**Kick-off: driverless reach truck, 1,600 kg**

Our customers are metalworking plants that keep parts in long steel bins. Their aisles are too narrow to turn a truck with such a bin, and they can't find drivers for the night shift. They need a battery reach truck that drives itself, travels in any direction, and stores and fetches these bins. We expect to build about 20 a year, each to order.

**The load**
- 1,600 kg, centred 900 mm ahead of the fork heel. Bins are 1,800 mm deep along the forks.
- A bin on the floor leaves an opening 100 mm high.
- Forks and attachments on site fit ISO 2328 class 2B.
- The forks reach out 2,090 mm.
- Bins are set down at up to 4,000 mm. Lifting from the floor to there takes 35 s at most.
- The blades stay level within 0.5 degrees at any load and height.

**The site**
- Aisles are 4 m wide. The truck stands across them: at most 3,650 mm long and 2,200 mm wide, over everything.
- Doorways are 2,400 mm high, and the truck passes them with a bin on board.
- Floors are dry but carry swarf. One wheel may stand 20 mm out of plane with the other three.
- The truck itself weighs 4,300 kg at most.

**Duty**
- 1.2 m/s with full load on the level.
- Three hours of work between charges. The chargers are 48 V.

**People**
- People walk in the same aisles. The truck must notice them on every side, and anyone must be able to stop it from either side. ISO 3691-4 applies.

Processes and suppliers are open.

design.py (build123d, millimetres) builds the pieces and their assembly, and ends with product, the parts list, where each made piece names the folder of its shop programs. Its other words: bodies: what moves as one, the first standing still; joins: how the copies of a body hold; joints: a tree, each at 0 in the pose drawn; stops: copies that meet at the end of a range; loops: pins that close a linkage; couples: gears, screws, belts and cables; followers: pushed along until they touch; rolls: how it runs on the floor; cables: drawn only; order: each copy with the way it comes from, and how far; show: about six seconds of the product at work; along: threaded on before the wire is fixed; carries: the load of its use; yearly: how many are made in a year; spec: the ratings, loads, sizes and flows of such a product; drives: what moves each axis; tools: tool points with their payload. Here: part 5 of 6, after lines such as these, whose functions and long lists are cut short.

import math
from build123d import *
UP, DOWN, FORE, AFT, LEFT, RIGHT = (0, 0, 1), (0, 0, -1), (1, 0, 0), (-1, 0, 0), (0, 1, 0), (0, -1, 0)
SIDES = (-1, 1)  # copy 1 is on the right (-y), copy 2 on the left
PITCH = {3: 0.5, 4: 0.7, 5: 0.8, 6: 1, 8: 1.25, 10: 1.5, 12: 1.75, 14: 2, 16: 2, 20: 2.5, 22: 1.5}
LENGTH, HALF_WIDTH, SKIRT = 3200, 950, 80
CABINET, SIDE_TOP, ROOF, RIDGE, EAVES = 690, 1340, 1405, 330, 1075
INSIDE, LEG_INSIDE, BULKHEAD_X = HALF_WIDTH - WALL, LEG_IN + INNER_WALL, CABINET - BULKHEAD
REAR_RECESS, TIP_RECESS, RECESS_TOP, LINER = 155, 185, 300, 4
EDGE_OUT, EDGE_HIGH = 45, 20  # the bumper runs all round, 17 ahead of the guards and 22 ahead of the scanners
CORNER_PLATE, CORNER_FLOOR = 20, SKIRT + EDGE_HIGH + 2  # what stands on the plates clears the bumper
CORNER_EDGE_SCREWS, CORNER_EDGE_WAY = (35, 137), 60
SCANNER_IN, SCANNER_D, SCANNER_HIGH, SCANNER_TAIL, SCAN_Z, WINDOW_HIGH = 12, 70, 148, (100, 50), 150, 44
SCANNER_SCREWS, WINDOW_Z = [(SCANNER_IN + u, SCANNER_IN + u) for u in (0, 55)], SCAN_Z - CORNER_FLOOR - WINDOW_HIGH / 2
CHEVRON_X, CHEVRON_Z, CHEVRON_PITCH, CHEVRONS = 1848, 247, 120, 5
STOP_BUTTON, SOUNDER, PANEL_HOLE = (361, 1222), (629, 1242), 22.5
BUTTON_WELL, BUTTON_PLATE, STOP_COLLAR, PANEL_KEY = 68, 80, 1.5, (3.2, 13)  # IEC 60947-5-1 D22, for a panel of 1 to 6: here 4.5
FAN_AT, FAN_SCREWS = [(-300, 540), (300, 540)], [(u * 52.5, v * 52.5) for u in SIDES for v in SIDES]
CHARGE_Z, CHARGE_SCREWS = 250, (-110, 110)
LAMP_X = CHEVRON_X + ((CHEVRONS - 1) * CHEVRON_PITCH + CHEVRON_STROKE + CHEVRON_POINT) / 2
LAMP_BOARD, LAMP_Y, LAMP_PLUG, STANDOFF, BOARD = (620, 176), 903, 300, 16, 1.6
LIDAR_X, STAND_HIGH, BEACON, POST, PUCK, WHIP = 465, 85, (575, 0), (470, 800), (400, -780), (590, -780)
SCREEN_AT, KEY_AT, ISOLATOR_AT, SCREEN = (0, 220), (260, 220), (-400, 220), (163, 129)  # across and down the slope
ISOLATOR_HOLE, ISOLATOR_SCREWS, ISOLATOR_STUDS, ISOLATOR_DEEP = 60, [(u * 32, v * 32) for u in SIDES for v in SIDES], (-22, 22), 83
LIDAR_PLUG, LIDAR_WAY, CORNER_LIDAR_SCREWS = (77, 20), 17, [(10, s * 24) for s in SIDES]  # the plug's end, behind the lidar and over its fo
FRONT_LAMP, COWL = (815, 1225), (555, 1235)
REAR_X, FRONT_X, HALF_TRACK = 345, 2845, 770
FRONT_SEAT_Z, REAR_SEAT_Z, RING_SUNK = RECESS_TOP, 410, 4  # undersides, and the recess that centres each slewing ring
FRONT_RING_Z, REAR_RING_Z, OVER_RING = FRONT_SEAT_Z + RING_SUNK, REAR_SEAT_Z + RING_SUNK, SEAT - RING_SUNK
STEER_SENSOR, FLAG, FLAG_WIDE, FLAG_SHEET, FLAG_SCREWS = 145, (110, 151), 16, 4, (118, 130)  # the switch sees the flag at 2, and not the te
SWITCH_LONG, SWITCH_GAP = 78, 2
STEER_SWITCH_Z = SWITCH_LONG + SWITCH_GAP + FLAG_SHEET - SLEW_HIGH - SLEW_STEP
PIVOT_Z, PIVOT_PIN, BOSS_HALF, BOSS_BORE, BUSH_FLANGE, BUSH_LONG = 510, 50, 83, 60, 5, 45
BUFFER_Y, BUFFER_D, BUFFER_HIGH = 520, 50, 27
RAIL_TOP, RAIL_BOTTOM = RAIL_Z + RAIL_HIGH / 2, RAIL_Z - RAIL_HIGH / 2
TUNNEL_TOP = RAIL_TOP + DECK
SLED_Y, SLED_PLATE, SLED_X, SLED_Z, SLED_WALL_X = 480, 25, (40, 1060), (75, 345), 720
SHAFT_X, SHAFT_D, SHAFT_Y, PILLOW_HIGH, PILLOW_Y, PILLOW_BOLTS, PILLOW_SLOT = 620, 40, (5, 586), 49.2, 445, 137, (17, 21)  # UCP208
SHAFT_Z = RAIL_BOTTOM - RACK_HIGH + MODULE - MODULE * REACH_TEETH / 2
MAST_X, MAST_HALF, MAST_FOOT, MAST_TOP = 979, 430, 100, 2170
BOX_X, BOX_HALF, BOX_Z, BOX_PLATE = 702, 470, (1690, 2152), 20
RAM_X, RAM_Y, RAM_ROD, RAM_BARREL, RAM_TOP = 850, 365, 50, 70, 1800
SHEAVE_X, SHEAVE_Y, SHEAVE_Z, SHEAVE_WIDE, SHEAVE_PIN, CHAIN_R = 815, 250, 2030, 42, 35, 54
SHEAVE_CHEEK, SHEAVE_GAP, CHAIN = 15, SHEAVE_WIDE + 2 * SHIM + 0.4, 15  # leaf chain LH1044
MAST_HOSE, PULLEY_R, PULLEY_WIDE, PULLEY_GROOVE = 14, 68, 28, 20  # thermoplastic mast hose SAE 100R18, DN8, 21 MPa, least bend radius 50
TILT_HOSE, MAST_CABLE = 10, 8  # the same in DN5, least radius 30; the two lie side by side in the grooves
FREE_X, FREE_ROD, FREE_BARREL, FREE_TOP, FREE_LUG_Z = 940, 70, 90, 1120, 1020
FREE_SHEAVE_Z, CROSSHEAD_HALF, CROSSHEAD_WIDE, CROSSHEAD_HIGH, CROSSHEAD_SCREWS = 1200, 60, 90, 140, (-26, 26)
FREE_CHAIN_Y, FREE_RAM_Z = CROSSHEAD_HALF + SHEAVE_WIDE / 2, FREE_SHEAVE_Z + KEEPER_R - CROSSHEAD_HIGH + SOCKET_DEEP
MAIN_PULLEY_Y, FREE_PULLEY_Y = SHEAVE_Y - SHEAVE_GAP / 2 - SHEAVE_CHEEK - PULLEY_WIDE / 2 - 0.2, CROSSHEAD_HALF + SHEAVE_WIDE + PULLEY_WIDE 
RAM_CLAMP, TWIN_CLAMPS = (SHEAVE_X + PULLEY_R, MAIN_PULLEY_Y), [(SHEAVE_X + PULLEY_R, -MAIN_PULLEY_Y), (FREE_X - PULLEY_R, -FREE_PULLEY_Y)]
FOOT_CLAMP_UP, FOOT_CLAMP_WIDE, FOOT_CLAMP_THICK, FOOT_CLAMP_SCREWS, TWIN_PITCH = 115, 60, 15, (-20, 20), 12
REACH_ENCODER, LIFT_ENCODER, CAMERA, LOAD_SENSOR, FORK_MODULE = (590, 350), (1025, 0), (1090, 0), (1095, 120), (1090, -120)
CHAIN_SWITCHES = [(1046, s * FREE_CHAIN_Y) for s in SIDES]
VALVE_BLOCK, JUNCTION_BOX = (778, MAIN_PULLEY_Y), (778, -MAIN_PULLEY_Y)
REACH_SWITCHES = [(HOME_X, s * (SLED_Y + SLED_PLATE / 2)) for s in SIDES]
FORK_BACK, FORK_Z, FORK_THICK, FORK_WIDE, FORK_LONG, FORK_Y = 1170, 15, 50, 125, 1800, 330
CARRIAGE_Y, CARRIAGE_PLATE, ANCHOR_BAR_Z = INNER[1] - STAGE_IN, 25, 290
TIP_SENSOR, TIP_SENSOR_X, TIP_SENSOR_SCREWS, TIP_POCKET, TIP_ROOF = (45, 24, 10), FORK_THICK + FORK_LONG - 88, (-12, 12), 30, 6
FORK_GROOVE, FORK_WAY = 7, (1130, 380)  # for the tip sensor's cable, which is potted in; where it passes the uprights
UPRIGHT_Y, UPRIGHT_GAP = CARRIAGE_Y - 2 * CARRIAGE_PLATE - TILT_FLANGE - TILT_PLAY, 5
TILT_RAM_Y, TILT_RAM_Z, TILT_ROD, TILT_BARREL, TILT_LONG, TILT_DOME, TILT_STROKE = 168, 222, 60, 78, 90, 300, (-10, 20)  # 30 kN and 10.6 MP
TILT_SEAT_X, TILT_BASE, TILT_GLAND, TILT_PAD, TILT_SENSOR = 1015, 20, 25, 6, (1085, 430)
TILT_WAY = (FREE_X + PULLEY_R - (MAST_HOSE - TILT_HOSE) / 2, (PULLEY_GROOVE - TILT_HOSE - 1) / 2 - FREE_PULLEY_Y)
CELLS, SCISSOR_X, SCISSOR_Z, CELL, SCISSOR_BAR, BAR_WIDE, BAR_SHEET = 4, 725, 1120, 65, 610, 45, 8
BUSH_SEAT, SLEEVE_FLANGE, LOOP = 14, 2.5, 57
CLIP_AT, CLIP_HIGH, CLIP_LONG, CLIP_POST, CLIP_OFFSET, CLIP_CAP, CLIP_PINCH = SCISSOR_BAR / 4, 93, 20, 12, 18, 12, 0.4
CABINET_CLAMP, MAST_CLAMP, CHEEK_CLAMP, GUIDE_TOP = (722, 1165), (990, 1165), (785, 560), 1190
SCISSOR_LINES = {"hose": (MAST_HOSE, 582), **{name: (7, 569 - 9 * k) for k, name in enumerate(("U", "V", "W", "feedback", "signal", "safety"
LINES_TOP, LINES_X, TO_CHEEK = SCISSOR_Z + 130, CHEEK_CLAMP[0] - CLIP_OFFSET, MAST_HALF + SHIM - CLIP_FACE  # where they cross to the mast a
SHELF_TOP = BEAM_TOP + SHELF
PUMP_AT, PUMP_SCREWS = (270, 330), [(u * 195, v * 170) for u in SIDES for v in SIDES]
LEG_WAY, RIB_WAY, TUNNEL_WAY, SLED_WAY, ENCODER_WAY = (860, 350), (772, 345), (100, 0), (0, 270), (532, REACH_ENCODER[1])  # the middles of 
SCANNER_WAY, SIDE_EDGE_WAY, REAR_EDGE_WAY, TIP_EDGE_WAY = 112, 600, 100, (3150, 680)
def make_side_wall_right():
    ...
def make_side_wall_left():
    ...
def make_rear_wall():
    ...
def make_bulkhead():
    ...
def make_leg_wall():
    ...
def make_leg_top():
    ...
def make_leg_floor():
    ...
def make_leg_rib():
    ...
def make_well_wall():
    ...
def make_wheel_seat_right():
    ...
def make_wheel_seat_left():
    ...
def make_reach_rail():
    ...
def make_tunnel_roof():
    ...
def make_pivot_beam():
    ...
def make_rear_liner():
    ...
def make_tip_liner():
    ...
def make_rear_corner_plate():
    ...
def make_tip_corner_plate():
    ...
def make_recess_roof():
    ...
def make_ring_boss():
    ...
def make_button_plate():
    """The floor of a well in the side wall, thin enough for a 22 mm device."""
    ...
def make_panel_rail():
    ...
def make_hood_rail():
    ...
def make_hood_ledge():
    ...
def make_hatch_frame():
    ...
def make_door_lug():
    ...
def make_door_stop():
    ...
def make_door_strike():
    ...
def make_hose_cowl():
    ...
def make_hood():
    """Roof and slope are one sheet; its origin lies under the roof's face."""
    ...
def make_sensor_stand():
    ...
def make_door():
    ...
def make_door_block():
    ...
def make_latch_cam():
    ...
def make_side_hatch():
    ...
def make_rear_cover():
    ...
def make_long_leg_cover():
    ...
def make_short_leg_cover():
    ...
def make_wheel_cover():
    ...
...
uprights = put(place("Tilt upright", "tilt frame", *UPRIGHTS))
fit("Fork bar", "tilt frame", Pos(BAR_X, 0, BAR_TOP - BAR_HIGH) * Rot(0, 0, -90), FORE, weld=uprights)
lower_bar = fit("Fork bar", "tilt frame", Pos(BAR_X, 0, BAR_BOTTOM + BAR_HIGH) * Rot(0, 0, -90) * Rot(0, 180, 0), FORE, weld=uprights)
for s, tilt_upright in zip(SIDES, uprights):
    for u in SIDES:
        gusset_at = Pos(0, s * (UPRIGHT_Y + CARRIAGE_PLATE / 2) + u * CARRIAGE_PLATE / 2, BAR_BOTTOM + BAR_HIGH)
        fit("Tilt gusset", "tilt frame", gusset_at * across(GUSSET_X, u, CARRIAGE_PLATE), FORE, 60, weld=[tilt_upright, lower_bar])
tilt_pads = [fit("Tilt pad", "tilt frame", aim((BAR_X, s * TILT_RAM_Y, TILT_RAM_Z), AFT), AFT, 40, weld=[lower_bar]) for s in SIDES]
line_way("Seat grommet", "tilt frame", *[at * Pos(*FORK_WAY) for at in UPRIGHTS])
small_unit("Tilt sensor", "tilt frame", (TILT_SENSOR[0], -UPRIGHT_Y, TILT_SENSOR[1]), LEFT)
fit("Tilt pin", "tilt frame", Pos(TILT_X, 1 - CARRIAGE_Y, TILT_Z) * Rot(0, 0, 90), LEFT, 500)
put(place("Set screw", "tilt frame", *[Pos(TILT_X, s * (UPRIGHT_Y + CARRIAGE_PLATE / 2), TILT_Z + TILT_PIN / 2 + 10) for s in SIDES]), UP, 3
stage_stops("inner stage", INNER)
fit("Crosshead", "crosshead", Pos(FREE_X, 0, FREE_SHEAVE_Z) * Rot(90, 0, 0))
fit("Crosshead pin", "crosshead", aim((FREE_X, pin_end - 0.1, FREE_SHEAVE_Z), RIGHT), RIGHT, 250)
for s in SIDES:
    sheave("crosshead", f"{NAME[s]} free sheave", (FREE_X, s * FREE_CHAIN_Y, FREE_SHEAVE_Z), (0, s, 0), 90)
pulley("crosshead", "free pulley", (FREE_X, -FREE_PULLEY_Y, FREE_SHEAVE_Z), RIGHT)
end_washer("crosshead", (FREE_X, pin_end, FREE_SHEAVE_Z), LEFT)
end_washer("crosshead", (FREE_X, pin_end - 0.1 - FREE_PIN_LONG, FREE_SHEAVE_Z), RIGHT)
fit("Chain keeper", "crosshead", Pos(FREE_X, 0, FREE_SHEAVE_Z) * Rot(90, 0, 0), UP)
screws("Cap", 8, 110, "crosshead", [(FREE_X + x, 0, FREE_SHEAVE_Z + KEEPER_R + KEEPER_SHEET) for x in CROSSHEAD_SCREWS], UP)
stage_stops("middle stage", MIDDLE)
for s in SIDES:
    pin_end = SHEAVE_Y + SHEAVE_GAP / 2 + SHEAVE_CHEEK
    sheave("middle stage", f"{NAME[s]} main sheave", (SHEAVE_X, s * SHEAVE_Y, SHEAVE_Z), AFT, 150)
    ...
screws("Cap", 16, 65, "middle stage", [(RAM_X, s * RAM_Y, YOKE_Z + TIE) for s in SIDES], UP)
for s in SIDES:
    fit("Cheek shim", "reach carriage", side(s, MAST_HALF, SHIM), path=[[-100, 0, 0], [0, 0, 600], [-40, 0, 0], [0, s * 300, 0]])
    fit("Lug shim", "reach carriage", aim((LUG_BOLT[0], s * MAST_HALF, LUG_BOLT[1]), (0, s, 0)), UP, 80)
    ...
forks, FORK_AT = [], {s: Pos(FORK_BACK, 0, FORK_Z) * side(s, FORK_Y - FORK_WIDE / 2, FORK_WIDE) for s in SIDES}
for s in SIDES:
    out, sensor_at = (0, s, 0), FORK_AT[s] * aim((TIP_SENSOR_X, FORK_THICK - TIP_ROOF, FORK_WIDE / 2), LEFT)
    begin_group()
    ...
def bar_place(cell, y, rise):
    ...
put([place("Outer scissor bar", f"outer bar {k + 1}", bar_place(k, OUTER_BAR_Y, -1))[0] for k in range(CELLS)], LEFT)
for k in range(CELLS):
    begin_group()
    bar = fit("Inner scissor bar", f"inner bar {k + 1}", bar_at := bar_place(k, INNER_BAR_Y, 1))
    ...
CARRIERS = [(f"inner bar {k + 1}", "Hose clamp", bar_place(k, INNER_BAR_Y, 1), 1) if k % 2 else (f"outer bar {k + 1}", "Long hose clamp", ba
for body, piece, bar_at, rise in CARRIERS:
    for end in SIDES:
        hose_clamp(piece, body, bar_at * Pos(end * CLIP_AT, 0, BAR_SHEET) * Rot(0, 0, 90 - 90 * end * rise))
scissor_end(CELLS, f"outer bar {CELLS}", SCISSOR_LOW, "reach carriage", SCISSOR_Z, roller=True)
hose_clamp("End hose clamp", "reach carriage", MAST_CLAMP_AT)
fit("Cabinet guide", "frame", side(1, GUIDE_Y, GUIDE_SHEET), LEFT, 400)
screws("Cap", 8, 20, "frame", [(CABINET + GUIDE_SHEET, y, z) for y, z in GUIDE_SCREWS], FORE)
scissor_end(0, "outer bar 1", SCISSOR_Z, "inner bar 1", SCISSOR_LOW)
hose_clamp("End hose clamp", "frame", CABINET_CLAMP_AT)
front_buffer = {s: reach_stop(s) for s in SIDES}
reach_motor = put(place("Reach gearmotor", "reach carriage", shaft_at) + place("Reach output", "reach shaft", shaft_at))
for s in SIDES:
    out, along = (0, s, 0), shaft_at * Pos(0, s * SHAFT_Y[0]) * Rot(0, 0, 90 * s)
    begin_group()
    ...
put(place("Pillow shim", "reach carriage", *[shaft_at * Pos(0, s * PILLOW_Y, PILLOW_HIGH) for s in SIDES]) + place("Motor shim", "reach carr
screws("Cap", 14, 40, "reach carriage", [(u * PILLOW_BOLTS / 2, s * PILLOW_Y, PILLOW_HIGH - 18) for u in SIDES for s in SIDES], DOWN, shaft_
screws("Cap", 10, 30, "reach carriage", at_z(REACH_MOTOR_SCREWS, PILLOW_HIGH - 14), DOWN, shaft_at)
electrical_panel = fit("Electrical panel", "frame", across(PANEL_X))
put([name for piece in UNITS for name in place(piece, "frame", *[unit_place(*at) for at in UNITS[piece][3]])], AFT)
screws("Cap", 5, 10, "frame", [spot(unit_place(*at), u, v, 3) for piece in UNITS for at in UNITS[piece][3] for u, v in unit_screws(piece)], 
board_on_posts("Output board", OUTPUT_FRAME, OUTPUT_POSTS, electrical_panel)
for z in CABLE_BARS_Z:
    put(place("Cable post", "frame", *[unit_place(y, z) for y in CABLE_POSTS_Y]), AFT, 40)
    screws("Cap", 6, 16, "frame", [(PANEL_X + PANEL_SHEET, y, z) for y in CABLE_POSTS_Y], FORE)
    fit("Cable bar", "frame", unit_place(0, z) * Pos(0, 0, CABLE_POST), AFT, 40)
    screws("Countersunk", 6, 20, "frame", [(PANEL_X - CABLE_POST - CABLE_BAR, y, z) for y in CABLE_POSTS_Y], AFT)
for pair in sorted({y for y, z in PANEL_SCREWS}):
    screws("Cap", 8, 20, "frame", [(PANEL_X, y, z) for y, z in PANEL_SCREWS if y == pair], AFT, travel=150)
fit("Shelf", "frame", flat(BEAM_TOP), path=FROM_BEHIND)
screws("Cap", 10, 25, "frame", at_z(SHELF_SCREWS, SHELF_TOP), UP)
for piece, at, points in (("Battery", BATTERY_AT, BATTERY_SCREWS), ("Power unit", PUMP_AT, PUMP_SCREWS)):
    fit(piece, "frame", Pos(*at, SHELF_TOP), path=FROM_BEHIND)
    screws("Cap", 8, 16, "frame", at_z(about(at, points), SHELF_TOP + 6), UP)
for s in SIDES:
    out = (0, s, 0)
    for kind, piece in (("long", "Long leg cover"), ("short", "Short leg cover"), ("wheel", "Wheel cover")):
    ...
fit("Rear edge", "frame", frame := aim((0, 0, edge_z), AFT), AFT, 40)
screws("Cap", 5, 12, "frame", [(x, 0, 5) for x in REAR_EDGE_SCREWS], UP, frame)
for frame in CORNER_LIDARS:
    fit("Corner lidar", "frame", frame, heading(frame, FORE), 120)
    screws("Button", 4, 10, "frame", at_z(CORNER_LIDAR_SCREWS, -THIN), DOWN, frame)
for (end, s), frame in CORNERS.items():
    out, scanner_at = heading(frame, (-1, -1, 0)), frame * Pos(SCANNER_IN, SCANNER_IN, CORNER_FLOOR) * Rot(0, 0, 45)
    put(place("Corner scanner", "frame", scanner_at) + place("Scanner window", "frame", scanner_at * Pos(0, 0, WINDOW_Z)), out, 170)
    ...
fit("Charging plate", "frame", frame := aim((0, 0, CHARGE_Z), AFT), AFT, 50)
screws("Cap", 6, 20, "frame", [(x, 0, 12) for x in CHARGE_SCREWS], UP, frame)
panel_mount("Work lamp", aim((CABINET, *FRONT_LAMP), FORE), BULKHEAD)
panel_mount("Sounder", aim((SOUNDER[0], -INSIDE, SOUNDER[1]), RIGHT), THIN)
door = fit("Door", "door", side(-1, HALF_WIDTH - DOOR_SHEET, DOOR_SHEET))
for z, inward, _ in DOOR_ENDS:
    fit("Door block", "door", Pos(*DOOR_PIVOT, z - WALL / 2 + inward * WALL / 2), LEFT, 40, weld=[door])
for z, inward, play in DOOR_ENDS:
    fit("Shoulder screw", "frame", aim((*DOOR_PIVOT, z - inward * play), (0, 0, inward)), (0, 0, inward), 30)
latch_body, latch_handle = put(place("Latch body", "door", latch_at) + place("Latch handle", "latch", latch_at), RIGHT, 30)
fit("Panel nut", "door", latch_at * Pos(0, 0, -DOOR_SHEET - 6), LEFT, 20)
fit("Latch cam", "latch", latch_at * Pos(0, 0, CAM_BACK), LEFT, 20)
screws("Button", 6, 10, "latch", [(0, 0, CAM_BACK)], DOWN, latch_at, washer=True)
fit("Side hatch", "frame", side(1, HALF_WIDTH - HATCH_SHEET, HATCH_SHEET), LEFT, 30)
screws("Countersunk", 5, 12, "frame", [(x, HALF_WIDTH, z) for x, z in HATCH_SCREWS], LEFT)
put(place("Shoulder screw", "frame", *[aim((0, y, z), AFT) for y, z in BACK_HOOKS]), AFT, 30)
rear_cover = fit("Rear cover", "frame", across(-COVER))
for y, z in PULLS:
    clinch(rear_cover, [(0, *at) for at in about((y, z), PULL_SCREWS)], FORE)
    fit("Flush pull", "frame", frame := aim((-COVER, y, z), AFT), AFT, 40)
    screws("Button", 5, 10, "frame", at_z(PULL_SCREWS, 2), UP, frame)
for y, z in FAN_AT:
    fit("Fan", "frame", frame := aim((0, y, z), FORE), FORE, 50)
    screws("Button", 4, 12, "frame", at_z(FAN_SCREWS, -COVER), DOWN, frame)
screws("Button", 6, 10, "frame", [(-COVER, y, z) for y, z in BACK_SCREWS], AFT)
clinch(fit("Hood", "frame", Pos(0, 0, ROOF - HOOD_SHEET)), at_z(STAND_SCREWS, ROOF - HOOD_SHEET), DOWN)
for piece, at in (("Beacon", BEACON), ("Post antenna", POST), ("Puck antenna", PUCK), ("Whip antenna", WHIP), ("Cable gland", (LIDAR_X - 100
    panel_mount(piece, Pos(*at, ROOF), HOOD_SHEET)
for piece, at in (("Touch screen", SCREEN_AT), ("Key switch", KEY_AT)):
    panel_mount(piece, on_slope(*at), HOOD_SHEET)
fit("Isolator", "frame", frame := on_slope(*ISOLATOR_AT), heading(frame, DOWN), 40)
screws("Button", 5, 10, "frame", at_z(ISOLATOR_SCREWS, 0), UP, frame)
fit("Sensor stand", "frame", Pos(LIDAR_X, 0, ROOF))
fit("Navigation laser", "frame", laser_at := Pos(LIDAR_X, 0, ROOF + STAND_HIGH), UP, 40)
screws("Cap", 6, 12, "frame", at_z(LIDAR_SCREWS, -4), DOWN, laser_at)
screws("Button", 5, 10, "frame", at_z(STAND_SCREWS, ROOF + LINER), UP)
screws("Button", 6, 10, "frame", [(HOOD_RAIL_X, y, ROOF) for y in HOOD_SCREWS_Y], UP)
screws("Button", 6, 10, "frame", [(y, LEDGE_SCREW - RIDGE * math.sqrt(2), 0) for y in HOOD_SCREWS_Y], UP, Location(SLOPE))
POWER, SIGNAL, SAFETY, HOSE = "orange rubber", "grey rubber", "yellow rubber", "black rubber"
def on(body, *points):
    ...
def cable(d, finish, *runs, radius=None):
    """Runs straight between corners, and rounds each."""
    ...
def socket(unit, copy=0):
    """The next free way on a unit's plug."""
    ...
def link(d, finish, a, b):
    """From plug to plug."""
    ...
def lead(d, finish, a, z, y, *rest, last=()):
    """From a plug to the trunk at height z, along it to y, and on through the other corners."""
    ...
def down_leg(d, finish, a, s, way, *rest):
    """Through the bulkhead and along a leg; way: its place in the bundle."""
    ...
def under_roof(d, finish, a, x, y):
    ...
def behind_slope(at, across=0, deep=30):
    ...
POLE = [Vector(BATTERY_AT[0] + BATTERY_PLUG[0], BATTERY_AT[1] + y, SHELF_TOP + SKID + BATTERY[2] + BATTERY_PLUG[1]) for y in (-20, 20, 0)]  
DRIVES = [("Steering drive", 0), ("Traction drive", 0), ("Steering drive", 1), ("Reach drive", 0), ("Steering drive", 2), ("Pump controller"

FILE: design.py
lead(14, "red rubber", socket("Main fuse"), 1130, ISOLATOR_AT[0] - ISOLATOR_STUDS[1], *behind_slope(ISOLATOR_AT, ISOLATOR_STUDS[1], ISOLATOR_DEEP))
link(14, "red rubber", socket("Main fuse"), socket("Contactor", 0))
link(14, "red rubber", socket("Contactor", 0), socket("Contactor", 1))
link(14, "red rubber", socket("Contactor", 1), socket("Bus bar block"))
link(6, "red rubber", socket("Contactor", 1), socket("Precharge unit"))
link(6, "red rubber", socket("Precharge unit"), socket("Bus bar block"))
lead(14, HOSE, socket("Bus bar block"), POLE[1].Z, POLE[1].Y, POLE[1])
for finish, unit, x, y, z, pad in (("red rubber", "Charge fuse", 110, -622, 445, -20), (HOSE, "Bus bar block", 90, -604, 425, 20)):
    lead(11, finish, socket(unit), 790, y, (x, y, 790), (x, y, z), (x, pad, z), (x, pad, CHARGE_Z), (25, pad, CHARGE_Z))
link(11, "red rubber", socket("Charge fuse"), socket("Contactor", 2))
link(11, "red rubber", socket("Contactor", 2), socket("Main fuse"))
link(5, SIGNAL, socket("Vehicle controller"), socket("Contactor", 2))
link(7, "red rubber", socket("Main fuse"), socket("Control fuse"))
link(7, "red rubber", socket("Control fuse"), socket("Converter"))
link(7, HOSE, socket("Bus bar block"), socket("Converter"))
link(8, POWER, socket("Converter"), socket("Terminal block"))
for unit in ("Output board", "Navigation computer", "Network switch", "Vehicle controller", "Safety controller"):
    link(6, SIGNAL, socket("Terminal block"), socket(unit))
link(6, SIGNAL, socket("Vehicle controller"), socket("Output board"))
for unit in ("Navigation computer", "Vehicle controller", "Safety controller"):
    link(6, SIGNAL, socket("Network switch"), socket(unit))
for before, drive in zip([("Vehicle controller", 0), *DRIVES], DRIVES):
    link(10 if drive[0] == "Steering drive" else 14, POWER, socket("Bus bar block"), socket(*drive))
    link(5, SIGNAL, socket(*before), socket(*drive))
for output in (*DRIVES, ("Contactor", 0), ("Contactor", 1), ("Precharge unit", 0)):
    link(5, SAFETY, socket("Safety controller"), socket(*output))
lead(5, SIGNAL, socket("Vehicle controller"), POLE[2].Z, POLE[2].Y, POLE[2])
pump = Pos(*PUMP_AT, SHELF_TOP)
link(14, HOSE, socket("Bus bar block"), socket("Pump controller"))
for finish, y in ((POWER, -65), (HOSE, -15)):
    lead(14, finish, socket("Pump controller"), 1090, PUMP_AT[1] + y, spot(pump, 90, y, 1090 - SHELF_TOP), spot(pump, 90, y, 375))
lead(6, SIGNAL, socket("Pump controller"), 1060, PUMP_AT[1] + 105, spot(pump, 50, 105, 1060 - SHELF_TOP), spot(pump, 50, 105, 170))
lead(5, SIGNAL, socket("Vehicle controller"), 700, ENCODER_WAY[1] - 80, (*ENCODER_WAY, 700), (*ENCODER_WAY, RAIL_TOP - 36), (REACH_ENCODER[0] - 30, ENCODER_WAY[1], RAIL_TOP - 36))
edge_z = SKIRT + EDGE_HIGH / 2
lead(4, SAFETY, socket("Safety controller"), 650, 605, (115, 605, 650), (115, 605, 400), (115, REAR_EDGE_WAY, 400), (115, REAR_EDGE_WAY, edge_z), (0, REAR_EDGE_WAY, edge_z))

def traction_cable(k, s):
    """Rises along the cable bars, and arches freely onto the steering axis: 900 of its length take the twist, at 120 degrees a metre."""
    plug, foot, axis = socket("Traction drive", k), Vector(500, s * 500, 1180), Vector(REAR_X, s * HALF_TRACK, 1180)
    crown, swivel = (foot + axis) / 2 + (0, 0, (axis - foot).length / 2), f"rear {NAME[s]} swivel"
    cable(21, POWER, on("frame", plug, (foot.X, plug.Y, plug.Z)), [("frame", foot, Vector(UP)), ("frame", crown, (axis - foot).normalized()), (swivel, axis, Vector(DOWN))], on(swivel, (axis.X, axis.Y, REAR_RING_Z + 340)))


def corner_lead(frame, top):
    """Down through a recess's grommet, under the scanner's beam, and through the notch in the corner plate."""
    way, low = (SCANNER_WAY + 5, SCANNER_WAY - 5), CORNER_FLOOR + 16
    return [spot(frame, *p) for p in ((*way, top), (*way, RECESS_TOP - 30), (140, 90, low), (CORNER_EDGE_WAY, 14, low), (CORNER_EDGE_WAY, 14, edge_z), (CORNER_EDGE_WAY, 0, edge_z))]


for k, s in enumerate(SIDES):
    track, rear, front, scanner_y = s * HALF_TRACK, STEERS[f"rear {NAME[s]}"], STEERS[f"front {NAME[s]}"], HALF_WIDTH - SCANNER_WAY
    scan_z, tail = CORNER_FLOOR + WINDOW_Z, SCANNER_IN + (SCANNER_TAIL[0] + 10) / math.sqrt(2)
    traction_cable(k, s)
    x, y, z = rear["plug"]
    lead(14, POWER, socket("Steering drive", 1 + k), 690, s * 330, (610, s * 330, 690), last=on("axle", (610, s * 330, z), (x, s * 420, z), rear["plug"]))
    down_leg(14, POWER, socket("Steering drive", 3 * k), s, 0, (1600, None, 0), (2200, HALF_TRACK, 0), (front["plug"][0], HALF_TRACK, 0))
    down_leg(5, SAFETY, socket("Safety controller"), s, 1, (FRONT_X + STEER_SENSOR, None, 0), (FRONT_X + STEER_SENSOR, HALF_TRACK, 0), (FRONT_X + STEER_SENSOR, HALF_TRACK, FRONT_RING_Z + STEER_SWITCH_Z))
    down_leg(7, SAFETY, socket("Safety controller"), s, 2, (3000, None, 0), (LENGTH - SCANNER_WAY, scanner_y, 0), (LENGTH - SCANNER_WAY, scanner_y, scan_z), (LENGTH - tail, HALF_WIDTH - tail, scan_z))
    down_leg(4, SAFETY, socket("Safety controller"), s, 2.5, (3010, None, 0), *[(x, s * y, z) for x, y, z in corner_lead(CORNERS[1, s], LEG_WAY[1] + 18)])
    down_leg(4, SAFETY, socket("Safety controller"), s, 3, (3020, None, 0), (*TIP_EDGE_WAY, 0), (*TIP_EDGE_WAY, edge_z), (LENGTH, TIP_EDGE_WAY[1], edge_z))
    down_leg(5, SIGNAL, socket("Output board"), s, 5, (1700, None, 0), (1700, LAMP_Y + STANDOFF + 7, CHEVRON_Z), (LAMP_X - LAMP_PLUG, LAMP_Y + STANDOFF + 7, CHEVRON_Z))
    lead(5, SAFETY, socket("Safety controller"), 715, s * 660, (REAR_X - STEER_SENSOR, s * 660, 715), (REAR_X - STEER_SENSOR, track, 715), last=on("axle", (REAR_X - STEER_SENSOR, track, REAR_RING_Z + STEER_SWITCH_Z)))
    lead(7, SAFETY, socket("Safety controller"), 700, s * 645, (SCANNER_WAY, s * 645, 700), (SCANNER_WAY, s * scanner_y, 700), (SCANNER_WAY, s * scanner_y, scan_z), (tail, s * (HALF_WIDTH - tail), scan_z))
    lead(4, SAFETY, socket("Safety controller"), 665, s * 652, (SCANNER_WAY + 25, s * 652, 665), *corner_lead(CORNERS[0, s], 665))
    lead(4, SAFETY, socket("Safety controller"), 645, s * 915, (SIDE_EDGE_WAY, s * 915, 645), (SIDE_EDGE_WAY, s * 915, edge_z), (SIDE_EDGE_WAY, s * HALF_WIDTH, edge_z))
    lead(5, SAFETY, socket("Safety controller"), 635, REACH_SWITCHES[k][1], (*REACH_SWITCHES[k], 635), (*REACH_SWITCHES[k], SLED_Z[1] + SWITCH_GAP + SWITCH_LONG))
    lead(5, SAFETY, socket("Safety controller"), STOP_BUTTON[1], s * 800, (STOP_BUTTON[0], s * 800, STOP_BUTTON[1]), (STOP_BUTTON[0], s * (INSIDE + STOP_COLLAR - STOP_DEEP), STOP_BUTTON[1]))
    lead(4, SIGNAL, socket("Output board"), 675, s * 630, (22, s * 630, 675), (22, s * 630, FAN_AT[k][1]), (22, FAN_AT[k][0] + s * 60, FAN_AT[k][1]))
rear_lidar, tip_lidar = ([spot(frame, -LIDAR_PLUG[0] - run, 0, LIDAR_PLUG[1]) for run in (35, 0)] for frame in CORNER_LIDARS)
down_leg(6, SIGNAL, socket("Network switch"), 1, 4, (3060, None, 0), *tip_lidar)
lead(6, SIGNAL, socket("Network switch"), 730, -675, (rear_lidar[0][0], -675, 730), (*rear_lidar[0][:2], 730), *rear_lidar)
lead(7, SIGNAL, socket("Network switch"), 1320, 0, (LIDAR_X - 100, 0, 1320), (LIDAR_X - 100, 0, ROOF + 40), (LIDAR_X - 90, 0, ROOF + 85), (LIDAR_X - 90, 0, ROOF + STAND_HIGH + 22))
for at in (POST, PUCK, WHIP):
    under_roof(5, HOSE, socket("Network switch"), *at)
under_roof(5, SIGNAL, socket("Output board"), *BEACON)
lead(5, SIGNAL, socket("Output board"), SOUNDER[1] + 60, -760, (SOUNDER[0], -760, SOUNDER[1]), (SOUNDER[0], 30 - INSIDE, SOUNDER[1]))
lead(5, SIGNAL, socket("Output board"), FRONT_LAMP[1], FRONT_LAMP[0], (CABINET - 30, *FRONT_LAMP))
lead(6, SIGNAL, socket("Network switch"), 1130, SCREEN_AT[0], *behind_slope(SCREEN_AT))
lead(5, SAFETY, socket("Safety controller"), 1130, KEY_AT[0], *behind_slope(KEY_AT))


def along_scissor(line):
    """Out under the cowl, zigzag behind the bars round the outside of each pivot, and over to the mast's left cheek. Eleven clamps hold it; its loops belly out as the bars open."""
    y, end, half = SCISSOR_LINES[line][1], SCISSOR_BAR / 2, CLIP_LONG / 2

    def clamped(body, x, y, z, rise):
        return [(body, Vector(x, y, z + u * rise * half), Vector(0, 0, rise)) for u in SIDES]

    first, last, cheek_y = CABINET_CLAMP[0] + CLIP_OFFSET, MAST_CLAMP[0] - CLIP_OFFSET, y + TO_CHEEK
    run = on("frame", (first, y, COWL[1])) + clamped("frame", first, y, CABINET_CLAMP[1], -1)
    for k, (body, _, _, rise) in enumerate(CARRIERS):
        bar_at = bar_place(k, y, rise)
        points = [*[(-end, -rise * LOOP)] * (k > 0), *[(e * CLIP_AT + u * half, e * rise * CLIP_OFFSET) for e in SIDES for u in SIDES], *[(end, rise * LOOP)] * (k < CELLS - 1)]
        run += [(body, Vector(spot(bar_at, u, v, 0)), Vector(heading(bar_at, FORE))) for u, v in points]
    run += clamped("reach carriage", last, y, MAST_CLAMP[1], 1) + on("reach carriage", (last, y, LINES_TOP), (LINES_X, cheek_y, LINES_TOP))
    return run + clamped("reach carriage", LINES_X, cheek_y, CHEEK_CLAMP[1], -1)


def over(body, x, y, z, radius):
    return [(body, Vector(x + u * radius, y, z + v * radius), Vector(way)) for u, v, way in ((-1, 0, UP), (0, 1, FORE), (1, 0, DOWN))]


def through_foot_clamp(frame, x, way):
    return [("inner stage", Vector(spot(frame, x, 0, 0)) + Vector(way) * u * CLIP_LONG / 2, Vector(way)) for u in SIDES]


def up_mast(port, y, radius):
    """From a port on the carriage through the collar, and over a main pulley."""
    return on("reach carriage", port, (port[0], y, 400), (SHEAVE_X - radius, y, BOX_Z[0] - 200)) + over("middle stage", SHEAVE_X, y, SHEAVE_Z, radius)


valve, junction = Pos(*VALVE_BLOCK, MAST_FOOT), Pos(*JUNCTION_BOX, MAST_FOOT)
cable(MAST_HOSE, HOSE, on("frame", spot(pump, 130, 110, 130), spot(pump, 130, 110, COWL[1] - SHELF_TOP), (520, SCISSOR_LINES["hose"][1], COWL[1])), along_scissor("hose"),
      on("reach carriage", (LINES_X, SCISSOR_LINES["hose"][1] + TO_CHEEK, 150), (LINES_X, VALVE_BLOCK[1] + 33, 150)), radius=LOOP)
for k, line in enumerate(("U", "V", "W", "feedback")):
    (d, y), x, across_plug = SCISSOR_LINES[line], SHAFT_X - 280 + 4.5 * SIDES[k % 2], 4.5 * SIDES[k // 2]
    lead(d, SIGNAL if line == "feedback" else POWER, socket("Reach drive"), COWL[1], y, last=along_scissor(line)
         + on("reach carriage", (LINES_X, y + TO_CHEEK, 525), (LINES_X, y - 290, SLED_WAY[1]), (x, y - 290, SLED_WAY[1]), (x, across_plug, SLED_WAY[1]), (x, across_plug, SHAFT_Z + 62)))
for line, finish, unit, way in (("signal", SIGNAL, "Vehicle controller", 18), ("safety", SAFETY, "Safety controller", -18)):
    (d, y), z = SCISSOR_LINES[line], 420 - way
    lead(d, finish, socket(unit), COWL[1], y, last=along_scissor(line) + on("reach carriage", (LINES_X, y + TO_CHEEK, 525), (800, y - 220, z), (800, JUNCTION_BOX[1] + way, z), spot(junction, 22, way, 70)))
for s in SIDES:
    cable(12, "zinc steel", on("reach carriage", spot(valve, 30, s * 15, 50), (RAM_X, VALVE_BLOCK[1] + s * 15, 150), (RAM_X, s * (RAM_Y - RAM_BARREL / 2), 150)))
    for (start, finish), sheave_at in ((MAIN_CHAIN[s], ("middle stage", SHEAVE_X, s * SHEAVE_Y, SHEAVE_Z)), (FREE_CHAIN[s], ("crosshead", FREE_X, s * FREE_CHAIN_Y, FREE_SHEAVE_Z))):
        cable(CHAIN, "blackened steel", [start], over(*sheave_at, CHAIN_R), [finish])
cable(5, SIGNAL, on("reach carriage", spot(junction, 10, 33, 25), spot(valve, 10, -33, 25)))
# Hoses and cable fall to the inner stage's foot, so that some 190 of each is left under the pulleys at full lift
turn_z = FREE_FOOT + 45
cable(MAST_HOSE, HOSE, up_mast(spot(valve, -4, 0, 78), MAIN_PULLEY_Y, PULLEY_R), through_foot_clamp(RAM_CLAMP_AT, 0, DOWN), on("inner stage", (*RAM_CLAMP, turn_z), (FREE_X - 27, 36, turn_z)), radius=LOOP)


def to_forks(d, port, edge, z):
    """Over the right main pulley, round a loop at height z between two clamps, and over the free pulley; edge: its side of the first groove."""
    radius, off = PULLEY_R - (MAST_HOSE - d) / 2, edge * (PULLEY_GROOVE - d - 1) / 2
    main_y, free_y = off - MAIN_PULLEY_Y, -off - FREE_PULLEY_Y
    fall, rise = (through_foot_clamp(at, edge * TWIN_PITCH / 2, way) for at, way in zip(TWIN_CLAMPS_AT, (DOWN, UP)))
    loop = on("inner stage", *[(at.X, at.Y, z) for _, at, _ in (fall[-1], rise[0])])
    return up_mast(port, main_y, radius) + fall + loop + rise + over("crosshead", FREE_X, free_y, FREE_SHEAVE_Z, radius)


module, flank_y = Pos(*FORK_MODULE, ANCHOR_BAR_TOP), TILT_RAM_Y - TILT_BARREL / 2
run = to_forks(MAST_CABLE, spot(junction, -4, 0, 78), 1, turn_z)
x, y, _ = run[-1][1]
cable(MAST_CABLE, SIGNAL, run, on("fork carriage", (x, y, ANCHOR_BAR_TOP + 110), (FORK_MODULE[0], y, ANCHOR_BAR_TOP + 110), (FORK_MODULE[0], y, ANCHOR_BAR_TOP + 63)), radius=35)
cable(TILT_HOSE, HOSE, on("reach carriage", spot(valve, -22, -33, 40)), to_forks(TILT_HOSE, spot(junction, -22, 100, 40), -1, turn_z - 12),
      on("fork carriage", (*TILT_WAY, ANCHOR_BAR_Z - 14), (TILT_SEAT_X + 35, -75, TILT_RAM_Z), (TILT_SEAT_X + 35, -flank_y, TILT_RAM_Z)), radius=31)
cable(8, "zinc steel", on("fork carriage", *[(TILT_SEAT_X + 55, s * flank_y, TILT_RAM_Z) for s in SIDES]))
cable(5, SIGNAL, on("fork carriage", spot(module, 0, 33, 24), (CAMERA[0], CAMERA[1] - 33, ANCHOR_BAR_TOP + 24)))
cable(4, SIGNAL, on("fork carriage", spot(module, 5, 22, 55), spot(module, 5, 22, 80), (*LOAD_SENSOR, ANCHOR_BAR_TOP + 80), (*LOAD_SENSOR, ANCHOR_BAR_TOP + 40)))
cable(4, SIGNAL, on("fork carriage", spot(module, -5, -20, 55)), on("tilt frame", (TILT_SENSOR[0], FORK_MODULE[1] - 20, TILT_SENSOR[1]), (TILT_SENSOR[0], 26 - UPRIGHT_Y, TILT_SENSOR[1])))
for s, (x, y) in zip(SIDES, CHAIN_SWITCHES):
    cable(4, SAFETY, on("fork carriage", spot(module, -14, 18 + 4 * s, 55), spot(module, -14, 18 + 4 * s, 90 + 8 * s), *[(FORK_MODULE[0] - 14, y, ANCHOR_BAR_TOP + 90 + 8 * s)] * (s > 0),
                        (x + 15, y if s > 0 else FORK_MODULE[1] + 14, ANCHOR_BAR_TOP + 90 + 8 * s)))
    groove, sensor_y = [spot(FORK_AT[s], *at, FORK_GROOVE / 2) for at in FORK_LINE[1:]], FORK_THICK - TIP_ROOF - TIP_SENSOR[2] / 2
    start = spot(module, 22, s * 20, 45)
    cable(4, SAFETY, on("fork carriage", start), on("tilt frame", (FORK_WAY[0], start[1], start[2]), (FORK_WAY[0], start[1] + s * 20, FORK_WAY[1]), (FORK_WAY[0], groove[0][1], FORK_WAY[1]), *groove,
                                                    *[spot(FORK_AT[s], u, sensor_y, FORK_WIDE / 2) for u in (POCKET_X + 6, TIP_SENSOR_X - TIP_SENSOR[0] / 2)]))
cable(5, SAFETY, on("reach carriage", (LIFT_ENCODER[0] - 30, LIFT_ENCODER[1], MAST_FOOT + 5), (850, LIFT_ENCODER[1], MAST_FOOT + 5), (850, JUNCTION_BOX[1], MAST_FOOT + 15), spot(junction, 30, 0, 15)))
cable(1.5, "steel", on("frame", (REACH_ENCODER[0] + 38, REACH_ENCODER[1], RAIL_TOP - 36)), on("reach carriage", (SLED_WALL_X, REACH_ENCODER[1], RAIL_TOP - 36)))  # draw wire
cable(1.5, "steel", on("reach carriage", (*LIFT_ENCODER, MAST_FOOT + 72)), on("fork carriage", (*LIFT_ENCODER, ANCHOR_BAR_Z)))  # draw wire

def copies(name, piece):
    return [location * piece for location in PLACES[name]]


if __name__ == "__main__":
    assembly = Compound(children=[
        *copies("Leg wall", make_leg_wall()),  # Leg wall
        *copies("Reach rail", make_reach_rail()),  # Reach rail
        *copies("Tunnel roof", make_tunnel_roof()),  # Tunnel roof
        *copies("Pivot beam", make_pivot_beam()),  # Pivot beam
        *copies("Bulkhead", make_bulkhead()),  # Bulkhead
        *copies("Rear wall", make_rear_wall()),  # Rear wall
        *copies("Leg floor", make_leg_floor()),  # Leg floor
        *copies("Leg rib", make_leg_rib()),  # Leg rib
        *copies("Well wall", make_well_wall()),  # Well wall
        *copies("Wheel seat right", make_wheel_seat_right()),  # Wheel seat right
        *copies("Wheel seat left", make_wheel_seat_left()),  # Wheel seat left
        *copies("Side wall right", make_side_wall_right()),  # Side wall right
        *copies("Rear liner", make_rear_liner()),  # Rear liner
        *copies("Tip liner", make_tip_liner()),  # Tip liner
        *copies("Recess roof", make_recess_roof()),  # Recess roof
        *copies("Rear corner plate", make_rear_corner_plate()),  # Rear corner plate
        *copies("Tip corner plate", make_tip_corner_plate()),  # Tip corner plate
        *copies("Ring boss", make_ring_boss()),  # Ring boss
        *copies("Button plate", make_button_plate()),  # Button plate
        *copies("Leg top", make_leg_top()),  # Leg top
        *copies("Side wall left", make_side_wall_left()),  # Side wall left
        *copies("Hatch frame", make_hatch_frame()),  # Hatch frame
        *copies("Door lug", make_door_lug()),  # Door lug
        *copies("Door stop", make_door_stop()),  # Door stop
        *copies("Door strike", make_door_strike()),  # Door strike
        *copies("Panel rail", make_panel_rail()),  # Panel rail
        *copies("Hood rail", make_hood_rail()),  # Hood rail
        *copies("Hood ledge", make_hood_ledge()),  # Hood ledge
        *copies("Hose cowl", make_hose_cowl()),  # Hose cowl
        *copies("Rear lidar bracket", make_rear_lidar_bracket()),  # Rear lidar bracket
        *copies("Lidar bracket", make_lidar_bracket()),  # Lidar bracket
        *copies("Recess grommet", make_grommet("Recess grommet")),  # Recess grommet
        *copies("Seat grommet", make_grommet("Seat grommet")),  # Seat grommet
        *copies("Plate grommet", make_grommet("Plate grommet")),  # Plate grommet
        *copies("Tunnel trim", make_trim("Tunnel trim")),  # Tunnel trim
        *copies("Cowl trim", make_trim("Cowl trim")),  # Cowl trim
        *copies("Leg trim", make_trim("Leg trim")),  # Leg trim
        *copies("Rib trim", make_trim("Rib trim")),  # Rib trim
        *copies("Diffuser", make_diffuser()),  # Diffuser
        *copies("Chevron lens", make_chevron_lens()),  # Chevron lens
        *copies("Lamp carrier", make_lamp_carrier()),  # Lamp carrier
        *copies("Clinch nut", make_clinch_nut()),  # Clinch nut
        *copies("Standoff", make_standoff()),  # Standoff
        *copies("Lamp board", make_lamp_board()),  # Lamp board
        *copies("Axle buffer", make_axle_buffer()),  # Axle buffer
        *copies("Axle plate", make_axle_plate()),  # Axle plate
        *copies("Axle web", make_axle_web()),  # Axle web
        *copies("Axle boss", make_axle_boss()),  # Axle boss
        *copies("Axle bush", make_axle_bush()),  # Axle bush
        *copies("Axle shim", make_shim_ring(PIVOT_PIN, 62)),  # Axle shim
        *copies("Axle pin", make_axle_pin()),  # Axle pin
        *copies("Drive gearbox", make_drive_gearbox()),  # Drive gearbox
        *copies("Traction motor", make_traction_motor()),  # Traction motor
        *copies("Drive output", make_drive_output()),  # Drive output
        *copies("Drive wheel hub", make_drive_wheel_hub()),  # Drive wheel hub
        *copies("Drive tyre", make_drive_tyre()),  # Drive tyre
        *copies("Rear steering gear", make_rear_steering_gear()),  # Rear steering gear
        *copies("Steering flag", make_steering_flag()),  # Steering flag
        *copies("Slewing ring outer", make_slewing_ring_outer()),  # Slewing ring outer
        *copies("Slewing ring inner", make_slewing_ring_inner()),  # Slewing ring inner
        *copies("Steering gearmotor", make_steering_gearmotor()),  # Steering gearmotor
        *copies("Steering output", make_steering_output()),  # Steering output
        *copies("Steering key", make_steering_key()),  # Steering key
        *copies("Steering pinion", make_steering_pinion()),  # Steering pinion
        *copies("Pinion washer", make_pinion_washer()),  # Pinion washer
        *copies("Mesh guard", make_mesh_guard()),  # Mesh guard
        *copies("Proximity switch", make_proximity_switch()),  # Proximity switch
        *copies("Switch nut", make_switch_nut()),  # Switch nut
        *copies("Swivel web", make_swivel_web()),  # Swivel web
        *copies("Front steering gear", make_front_steering_gear()),  # Front steering gear
        *copies("Wheel axle", make_wheel_axle()),  # Wheel axle
        *copies("Short spacer", make_short_spacer()),  # Short spacer
        *copies("Load wheel hub", make_load_wheel_hub()),  # Load wheel hub
        *copies("Load tyre", make_load_tyre()),  # Load tyre
        *copies("Wheel bearing outer", make_wheel_bearing_outer()),  # Wheel bearing outer
        *copies("Wheel bearing inner", make_wheel_bearing_inner()),  # Wheel bearing inner
        *copies("Long spacer", make_long_spacer()),  # Long spacer
        *copies("End washer", make_end_washer()),  # End washer
        *copies("Rack", make_rack()),  # Rack
        *copies("Reach stop", make_reach_stop()),  # Reach stop
        *copies("Reach buffer", make_reach_buffer()),  # Reach buffer
        *copies("Reach encoder", make_reach_encoder()),  # Reach encoder
        *copies("Carriage wall", make_carriage_wall()),  # Carriage wall
        *copies("Carriage floor", make_carriage_floor()),  # Carriage floor
        *copies("Carriage deck", make_carriage_deck()),  # Carriage deck
        *copies("Mast cheek", make_mast_cheek()),  # Mast cheek
        *copies("Carriage side", make_carriage_side()),  # Carriage side
        *copies("Reach stub", make_reach_stub()),  # Reach stub
        *copies("Reach roller", make_reach_roller()),  # Reach roller
        *copies("Pinch stub", make_pinch_stub()),  # Pinch stub
        *copies("Pinch roller", make_pinch_roller()),  # Pinch roller
        *copies("Pad shim", make_pad_shim()),  # Pad shim
        *copies("Side pad", make_side_pad()),  # Side pad
        *copies("Carriage trim", make_trim("Carriage trim")),  # Carriage trim
        *copies("Lift encoder", make_lift_encoder()),  # Lift encoder
        *copies("Valve block", make_valve_block()),  # Valve block
        *copies("Junction box", make_junction_box()),  # Junction box
        *copies("Outer channel", make_outer_channel()),  # Outer channel
        *copies("Mast collar", make_mast_collar()),  # Mast collar
        *copies("Mast box side", make_mast_box_side()),  # Mast box side
        *copies("Mast box back", make_mast_box_back()),  # Mast box back
        *copies("Mast crown", make_mast_crown()),  # Mast crown
        *copies("Mast foot", make_mast_foot()),  # Mast foot
        *copies("Mast lug", make_mast_lug()),  # Mast lug
        *copies("Grease plug", make_grease_plug()),  # Grease plug
        *copies("Mast guide", make_mast_guide()),  # Mast guide
        *copies("Main barrel", make_main_barrel()),  # Main barrel
        *copies("Main ram", make_main_ram()),  # Main ram
        *copies("Chain anchor", make_chain_anchor()),  # Chain anchor
        *copies("Anchor nut", make_nut(16)),  # Anchor nut
        *copies("Stage channel right", make_stage_channel_right()),  # Stage channel right
        *copies("Stage channel left", make_stage_channel_left()),  # Stage channel left
        *copies("Middle foot", make_middle_foot()),  # Middle foot
        *copies("Middle tie", make_middle_tie()),  # Middle tie
        *copies("Middle yoke", make_middle_yoke()),  # Middle yoke
        *copies("Sheave cheek", make_sheave_cheek()),  # Sheave cheek
        *copies("Mast stub", make_mast_stub()),  # Mast stub
        *copies("Roller shim", make_shim_ring(35, 45)),  # Roller shim
        *copies("Mast roller", make_mast_roller()),  # Mast roller
        *copies("Thrust pad", make_thrust_pad()),  # Thrust pad
        *copies("Inner foot", make_inner_foot()),  # Inner foot
        *copies("Hose lug", make_hose_lug()),  # Hose lug
        *copies("Ram hose clamp", make_ram_hose_clamp()),  # Ram hose clamp
        *copies("Twin clamp", make_twin_clamp()),  # Twin clamp
        *copies("Inner tie", make_inner_tie()),  # Inner tie
        *copies("Inner head", make_inner_head()),  # Inner head
        *copies("Free barrel", make_free_barrel()),  # Free barrel
        *copies("Free ram", make_free_ram()),  # Free ram
        *copies("Anchor bar", make_anchor_bar()),  # Anchor bar
        *copies("Roller plate", make_roller_plate()),  # Roller plate
        *copies("Fork bar", make_fork_bar()),  # Fork bar
        *copies("Tilt seat", make_tilt_seat()),  # Tilt seat
        *copies("Tilt bush", make_tilt_bush()),  # Tilt bush
        *copies("Tilt barrel", make_tilt_barrel()),  # Tilt barrel
        *copies("Tilt ram", make_tilt_ram()),  # Tilt ram
        *copies("Tilt upright", make_tilt_upright()),  # Tilt upright
        *copies("Tilt gusset", make_tilt_gusset()),  # Tilt gusset
        *copies("Tilt pad", make_tilt_pad()),  # Tilt pad
        *copies("Tilt pin", make_tilt_pin()),  # Tilt pin
        *copies("Tilt sensor", make_tilt_sensor()),  # Tilt sensor
        *copies("Chain switch", make_chain_switch()),  # Chain switch
        *copies("Fork module", make_fork_module()),  # Fork module
        *copies("Fork camera", make_fork_camera()),  # Fork camera
        *copies("Load sensor", make_load_sensor()),  # Load sensor
        *copies("Crosshead", make_crosshead()),  # Crosshead
        *copies("Crosshead pin", make_crosshead_pin()),  # Crosshead pin
        *copies("Chain keeper", make_chain_keeper()),  # Chain keeper
        *copies("Sheave", make_sheave()),  # Sheave
        *copies("Sheave inner", make_sheave_inner()),  # Sheave inner
        *copies("Hose pulley", make_hose_pulley()),  # Hose pulley
        *copies("Sheave pin", make_sheave_pin()),  # Sheave pin
        *copies("Cheek shim", make_cheek_shim()),  # Cheek shim
        *copies("Lug shim", make_shim_ring(16, 22)),  # Lug shim
        *copies("Shear pin", make_shear_pin()),  # Shear pin
        *copies("Fork", make_fork()),  # Fork
        *copies("Tip sensor", make_tip_sensor()),  # Tip sensor
        *copies("Washer M10", make_washer(10)),  # Washer M10
        *copies("Carriage end plate", make_carriage_end_plate()),  # Carriage end plate
        *copies("Outer scissor bar", make_outer_scissor_bar()),  # Outer scissor bar
        *copies("Inner scissor bar", make_inner_scissor_bar()),  # Inner scissor bar
        *copies("Scissor bush", make_scissor_bush()),  # Scissor bush
        *copies("Pivot sleeve", make_pivot_sleeve()),  # Pivot sleeve
        *copies("Hose clamp", make_hose_clamp()),  # Hose clamp
        *copies("Long hose clamp", make_long_hose_clamp()),  # Long hose clamp
        *copies("End hose clamp", make_end_hose_clamp()),  # End hose clamp
        *copies("Clamp cap", make_clamp_cap()),  # Clamp cap
        *copies("Clamp screw", make_tapping_screw()),  # Clamp screw
        *copies("Clamp nut", make_nut(5)),  # Clamp nut
        *copies("Guide roller", make_guide_roller()),  # Guide roller
        *copies("Guide sleeve", make_guide_sleeve()),  # Guide sleeve
        *copies("Scissor spacer", make_scissor_spacer()),  # Scissor spacer
        *copies("Long shoulder screw", make_shoulder_screw(25)),  # Long shoulder screw
        *copies("Pivot nut", make_pivot_nut()),  # Pivot nut
        *copies("Cabinet guide", make_cabinet_guide()),  # Cabinet guide
        *copies("Reach gearmotor", make_reach_gearmotor()),  # Reach gearmotor
        *copies("Reach output", make_reach_output()),  # Reach output
        *copies("Half shaft", make_half_shaft()),  # Half shaft
        *copies("Pillow block", make_pillow_block()),  # Pillow block
        *copies("Pillow ring", make_pillow_ring()),  # Pillow ring
        *copies("Set screw", make_set_screw()),  # Set screw
        *copies("Reach key", make_reach_key()),  # Reach key
        *copies("Reach pinion", make_reach_pinion()),  # Reach pinion
        *copies("Pillow shim", make_pillow_shim()),  # Pillow shim
        *copies("Motor shim", make_motor_shim()),  # Motor shim
        *copies("Washer M14", make_washer(14)),  # Washer M14
        *copies("Electrical panel", make_electrical_panel()),  # Electrical panel
        *copies("Navigation computer", make_unit("Navigation computer")),  # Navigation computer

        *copies("Network switch", make_unit("Network switch")),  # Network switch
        *copies("Vehicle controller", make_unit("Vehicle controller")),  # Vehicle controller
        *copies("Safety controller", make_unit("Safety controller")),  # Safety controller
        *copies("Steering drive", make_unit("Steering drive")),  # Steering drive
        *copies("Reach drive", make_unit("Reach drive")),  # Reach drive
        *copies("Converter", make_unit("Converter")),  # Converter
        *copies("Terminal block", make_unit("Terminal block")),  # Terminal block
        *copies("Traction drive", make_unit("Traction drive")),  # Traction drive
        *copies("Pump controller", make_unit("Pump controller")),  # Pump controller
        *copies("Main fuse", make_unit("Main fuse")),  # Main fuse
        *copies("Contactor", make_unit("Contactor")),  # Contactor
        *copies("Control fuse", make_unit("Control fuse")),  # Control fuse
        *copies("Charge fuse", make_unit("Charge fuse")),  # Charge fuse
        *copies("Precharge unit", make_unit("Precharge unit")),  # Precharge unit
        *copies("Bus bar block", make_unit("Bus bar block")),  # Bus bar block
        *copies("Output board", make_output_board()),  # Output board
        *copies("Cable post", make_cable_post()),  # Cable post
        *copies("Cable bar", make_cable_bar()),  # Cable bar
        *copies("Shelf", make_shelf()),  # Shelf
        *copies("Battery", make_battery()),  # Battery
        *copies("Power unit", make_power_unit()),  # Power unit
        *copies("Long leg cover", make_long_leg_cover()),  # Long leg cover
        *copies("Short leg cover", make_short_leg_cover()),  # Short leg cover
        *copies("Wheel cover", make_wheel_cover()),  # Wheel cover
        *copies("Lifting ring", make_lifting_ring()),  # Lifting ring
        *copies("Stop collar", make_stop_collar()),  # Stop collar
        *copies("Stop button", make_stop_button()),  # Stop button
        *copies("Panel nut", make_panel_nut()),  # Panel nut
        *copies("Side edge", make_side_edge()),  # Side edge
        *copies("Tip edge", make_tip_edge()),  # Tip edge
        *copies("Rear edge", make_rear_edge()),  # Rear edge
        *copies("Rear corner edge", make_rear_corner_edge()),  # Rear corner edge
        *copies("Tip corner edge", make_tip_corner_edge()),  # Tip corner edge
        *copies("Corner scanner", make_corner_scanner()),  # Corner scanner
        *copies("Scanner window", make_scanner_window()),  # Scanner window
        *copies("Scanner guard", make_scanner_guard()),  # Scanner guard
        *copies("Corner lidar", make_corner_lidar()),  # Corner lidar
        *copies("Charging plate", make_charging_plate()),  # Charging plate
        *copies("Work lamp", make_work_lamp()),  # Work lamp
        *copies("Sounder", make_sounder()),  # Sounder
        *copies("Door", make_door()),  # Door
        *copies("Door block", make_door_block()),  # Door block
        *copies("Shoulder screw", make_shoulder_screw(10)),  # Shoulder screw
        *copies("Latch body", make_latch_body()),  # Latch body
        *copies("Latch handle", make_latch_handle()),  # Latch handle
        *copies("Latch cam", make_latch_cam()),  # Latch cam
        *copies("Washer M6", make_washer(6)),  # Washer M6
        *copies("Side hatch", make_side_hatch()),  # Side hatch
        *copies("Rear cover", make_rear_cover()),  # Rear cover
        *copies("Flush pull", make_flush_pull()),  # Flush pull
        *copies("Fan", make_fan()),  # Fan
        *copies("Hood", make_hood()),  # Hood
        *copies("Beacon", make_beacon()),  # Beacon
        *copies("Post antenna", make_post_antenna()),  # Post antenna
        *copies("Puck antenna", make_puck_antenna()),  # Puck antenna
        *copies("Whip antenna", make_whip_antenna()),  # Whip antenna
        *copies("Cable gland", make_cable_gland()),  # Cable gland
        *copies("Touch screen", make_touch_screen()),  # Touch screen
        *copies("Key switch", make_key_switch()),  # Key switch
        *copies("Isolator", make_isolator()),  # Isolator
        *copies("Sensor stand", make_sensor_stand()),  # Sensor stand
        *copies("Navigation laser", make_navigation_laser()),  # Navigation laser
        *copies("Button screw M4x8", make_button_screw(4, 8)),  # Button screw M4x8
        *copies("Button screw M4x10", make_button_screw(4, 10)),  # Button screw M4x10
        *copies("Button screw M4x12", make_button_screw(4, 12)),  # Button screw M4x12
        *copies("Button screw M5x10", make_button_screw(5, 10)),  # Button screw M5x10
        *copies("Button screw M5x16", make_button_screw(5, 16)),  # Button screw M5x16
        *copies("Button screw M6x10", make_button_screw(6, 10)),  # Button screw M6x10
        *copies("Button screw M6x16", make_button_screw(6, 16)),  # Button screw M6x16
        *copies("Button screw M6x20", make_button_screw(6, 20)),  # Button screw M6x20
        *copies("Cap screw M5x10", make_cap_screw(5, 10)),  # Cap screw M5x10
        *copies("Cap screw M5x12", make_cap_screw(5, 12)),  # Cap screw M5x12
        *copies("Cap screw M5x25", make_cap_screw(5, 25)),  # Cap screw M5x25
        *copies("Cap screw M5x100", make_cap_screw(5, 100)),  # Cap screw M5x100
        *copies("Cap screw M5x110", make_cap_screw(5, 110)),  # Cap screw M5x110
        *copies("Cap screw M5x120", make_cap_screw(5, 120)),  # Cap screw M5x120
        *copies("Cap screw M6x12", make_cap_screw(6, 12)),  # Cap screw M6x12
        *copies("Cap screw M6x16", make_cap_screw(6, 16)),  # Cap screw M6x16
        *copies("Cap screw M6x20", make_cap_screw(6, 20)),  # Cap screw M6x20
        *copies("Cap screw M6x40", make_cap_screw(6, 40)),  # Cap screw M6x40
        *copies("Cap screw M8x16", make_cap_screw(8, 16)),  # Cap screw M8x16
        *copies("Cap screw M8x20", make_cap_screw(8, 20)),  # Cap screw M8x20
        *copies("Cap screw M8x25", make_cap_screw(8, 25)),  # Cap screw M8x25
        *copies("Cap screw M8x30", make_cap_screw(8, 30)),  # Cap screw M8x30
        *copies("Cap screw M8x40", make_cap_screw(8, 40)),  # Cap screw M8x40
        *copies("Cap screw M8x110", make_cap_screw(8, 110)),  # Cap screw M8x110
        *copies("Cap screw M10x25", make_cap_screw(10, 25)),  # Cap screw M10x25
        *copies("Cap screw M10x30", make_cap_screw(10, 30)),  # Cap screw M10x30
        *copies("Cap screw M10x40", make_cap_screw(10, 40)),  # Cap screw M10x40
        *copies("Cap screw M10x65", make_cap_screw(10, 65)),  # Cap screw M10x65
        *copies("Cap screw M12x25", make_cap_screw(12, 25)),  # Cap screw M12x25
        *copies("Cap screw M12x30", make_cap_screw(12, 30)),  # Cap screw M12x30
        *copies("Cap screw M12x40", make_cap_screw(12, 40)),  # Cap screw M12x40
        *copies("Cap screw M12x45", make_cap_screw(12, 45)),  # Cap screw M12x45
        *copies("Cap screw M12x50", make_cap_screw(12, 50)),  # Cap screw M12x50
        *copies("Cap screw M12x80", make_cap_screw(12, 80)),  # Cap screw M12x80
        *copies("Cap screw M14x40", make_cap_screw(14, 40)),  # Cap screw M14x40
        *copies("Cap screw M16x40", make_cap_screw(16, 40)),  # Cap screw M16x40
        *copies("Cap screw M16x45", make_cap_screw(16, 45)),  # Cap screw M16x45
        *copies("Cap screw M16x60", make_cap_screw(16, 60)),  # Cap screw M16x60
        *copies("Cap screw M16x65", make_cap_screw(16, 65)),  # Cap screw M16x65
        *copies("Countersunk screw M4x12", make_countersunk_screw(4, 12)),  # Countersunk screw M4x12
        *copies("Countersunk screw M5x12", make_countersunk_screw(5, 12)),  # Countersunk screw M5x12
        *copies("Countersunk screw M6x16", make_countersunk_screw(6, 16)),  # Countersunk screw M6x16
        *copies("Countersunk screw M6x20", make_countersunk_screw(6, 20)),  # Countersunk screw M6x20
    ])


def made(material, finish, *names, **more):
    return {name: {"folder": name.lower().replace(" ", "_"), "material": material, "finish": finish, **more} for name in names}


def bought(what, finish, grams=None, taps=(), male=None, **more):
    """taps: its tapped holes. male: (d, from z, to z) of a thread on its axis, and its pitch if that is fine."""
    threads = [{"male": False, "d": d, "pitch": PITCH[d], "from": list(at), "to": list(Vector(at) + Vector(way) * deep)} for d, at, way, deep in taps]
    threads += [{"male": True, "d": male[0], "pitch": (*male, PITCH[male[0]])[3], "from": [0, 0, male[1]], "to": [0, 0, male[2]]}] if male else []
    return {"bought": what, "finish": finish, **({"grams": grams} if grams else {}), **({"threads": threads} if threads else {}), **more}


def hinge(name, on, moves, at, axis, **more):
    return {"name": name, "type": "hinge", "on": on, "moves": moves, "at": list(at), "axis": list(axis), **more}


def slide(name, on, moves, at, axis, ends, **more):
    return {"name": name, "type": "slide", "on": on, "moves": moves, "at": list(at), "axis": list(axis), "range": list(ends), **more}


S235, S355, C45, CRMO = "mild steel S235", "structural steel S355", "steel C45", "alloy steel 42CrMo4"
YELLOW, DARK, BLACK, GREY, STEEL = "#e39b12 paint", "#34373b paint", "#1b1c1e paint", "#8d9092 paint", "blackened steel"
BARREL_22 = (22, 0, -30)
SLEWING_RING = "sealed four-point slewing ring bearing 270 x 160 x 40"
WHEEL_DRIVE = "servo gearmotor 48 V 2 kW 3000 rpm, 35:1 helical-bevel, with spring-applied brake and safety encoder"
STEER_DRIVE = "servo gearmotor 48 V 750 W 3000 rpm, 50:1 right-angle planetary, with brake and absolute safety encoder"
REACH_DRIVE = "servo gearmotor 48 V 1.5 kW 3000 rpm, 60:1 hollow shaft, with brake and safety encoder"
MAIN_RAM = "single-acting hydraulic cylinder 50 x 1500, 16 MPa, with hose-burst valve"
FREE_RAM = "single-acting hydraulic cylinder 70 x 725, 16 MPa, with hose-burst valve and chain lug"
TILT_RAM = "single-acting hydraulic cylinder 60 x 30, 16 MPa, with hose-burst valve and hardened domed nose"
SCANNER, SHEAVE, PILLOW, LATCH_UNIT = "safety laser scanner 24 V 4 W, 275 degrees", "leaf chain roller bearing 35 x 110 x 42", "pillow block bearing UCP208", "lockable quarter-turn handle latch with detent"
ROCK = math.degrees(math.atan((REAR_SEAT_Z - TUNNEL_TOP - BUFFER_HIGH) / (BUFFER_Y + BUFFER_D / 2)))
UNIT_NAMES = {
    "Navigation computer": ("fanless navigation computer 24 V 45 W", 2200),
    "Network switch": ("Ethernet switch with Wi-Fi client 24 V 8 W", 500),
    "Vehicle controller": ("vehicle controller with CAN 24 V 6 W", 700),
    "Safety controller": ("two-channel safety controller 24 V 8 W, 2 A outputs", 600),
    "Steering drive": ("servo drive 48 V 20 A, 60 A peak, with brake output, safe stop, and safe speed and position", 650),
    "Reach drive": ("servo drive 48 V 40 A, 100 A peak, with brake output, safe stop, and safe speed, position and torque", 1000),
    "Converter": ("DC-DC converter 48 V to 24 V 20 A", 1300),
    "Terminal block": ("fused 24 V distribution terminal block 20 A", 600),
    "Traction drive": ("servo drive 48 V 55 A, 140 A peak, with brake output, safe stop, and safe speed and position", 1500),
    "Pump controller": ("pump motor controller 48 V 250 A, with two valve outputs and safe torque off", 2400),
    "Main fuse": ("fuse 250 A 80 V in its holder", 250),
    "Control fuse": ("fuse 20 A 80 V in its holder", 120),
    "Charge fuse": ("fuse 125 A 80 V in its holder", 200),
    "Precharge unit": ("precharge unit 48 V: relay with 24 V coil, resistor 10 ohm 100 W and voltage monitor", 400),
    "Contactor": ("contactor 48 V 300 A with 24 V coil and mirror contact", 700),
    "Bus bar block": ("covered two-pole fused bus bar 48 V 400 A", 900),
}

product = {
    "name": "Driverless multidirectional reach truck, 1600 kg",
    "yearly": 20,
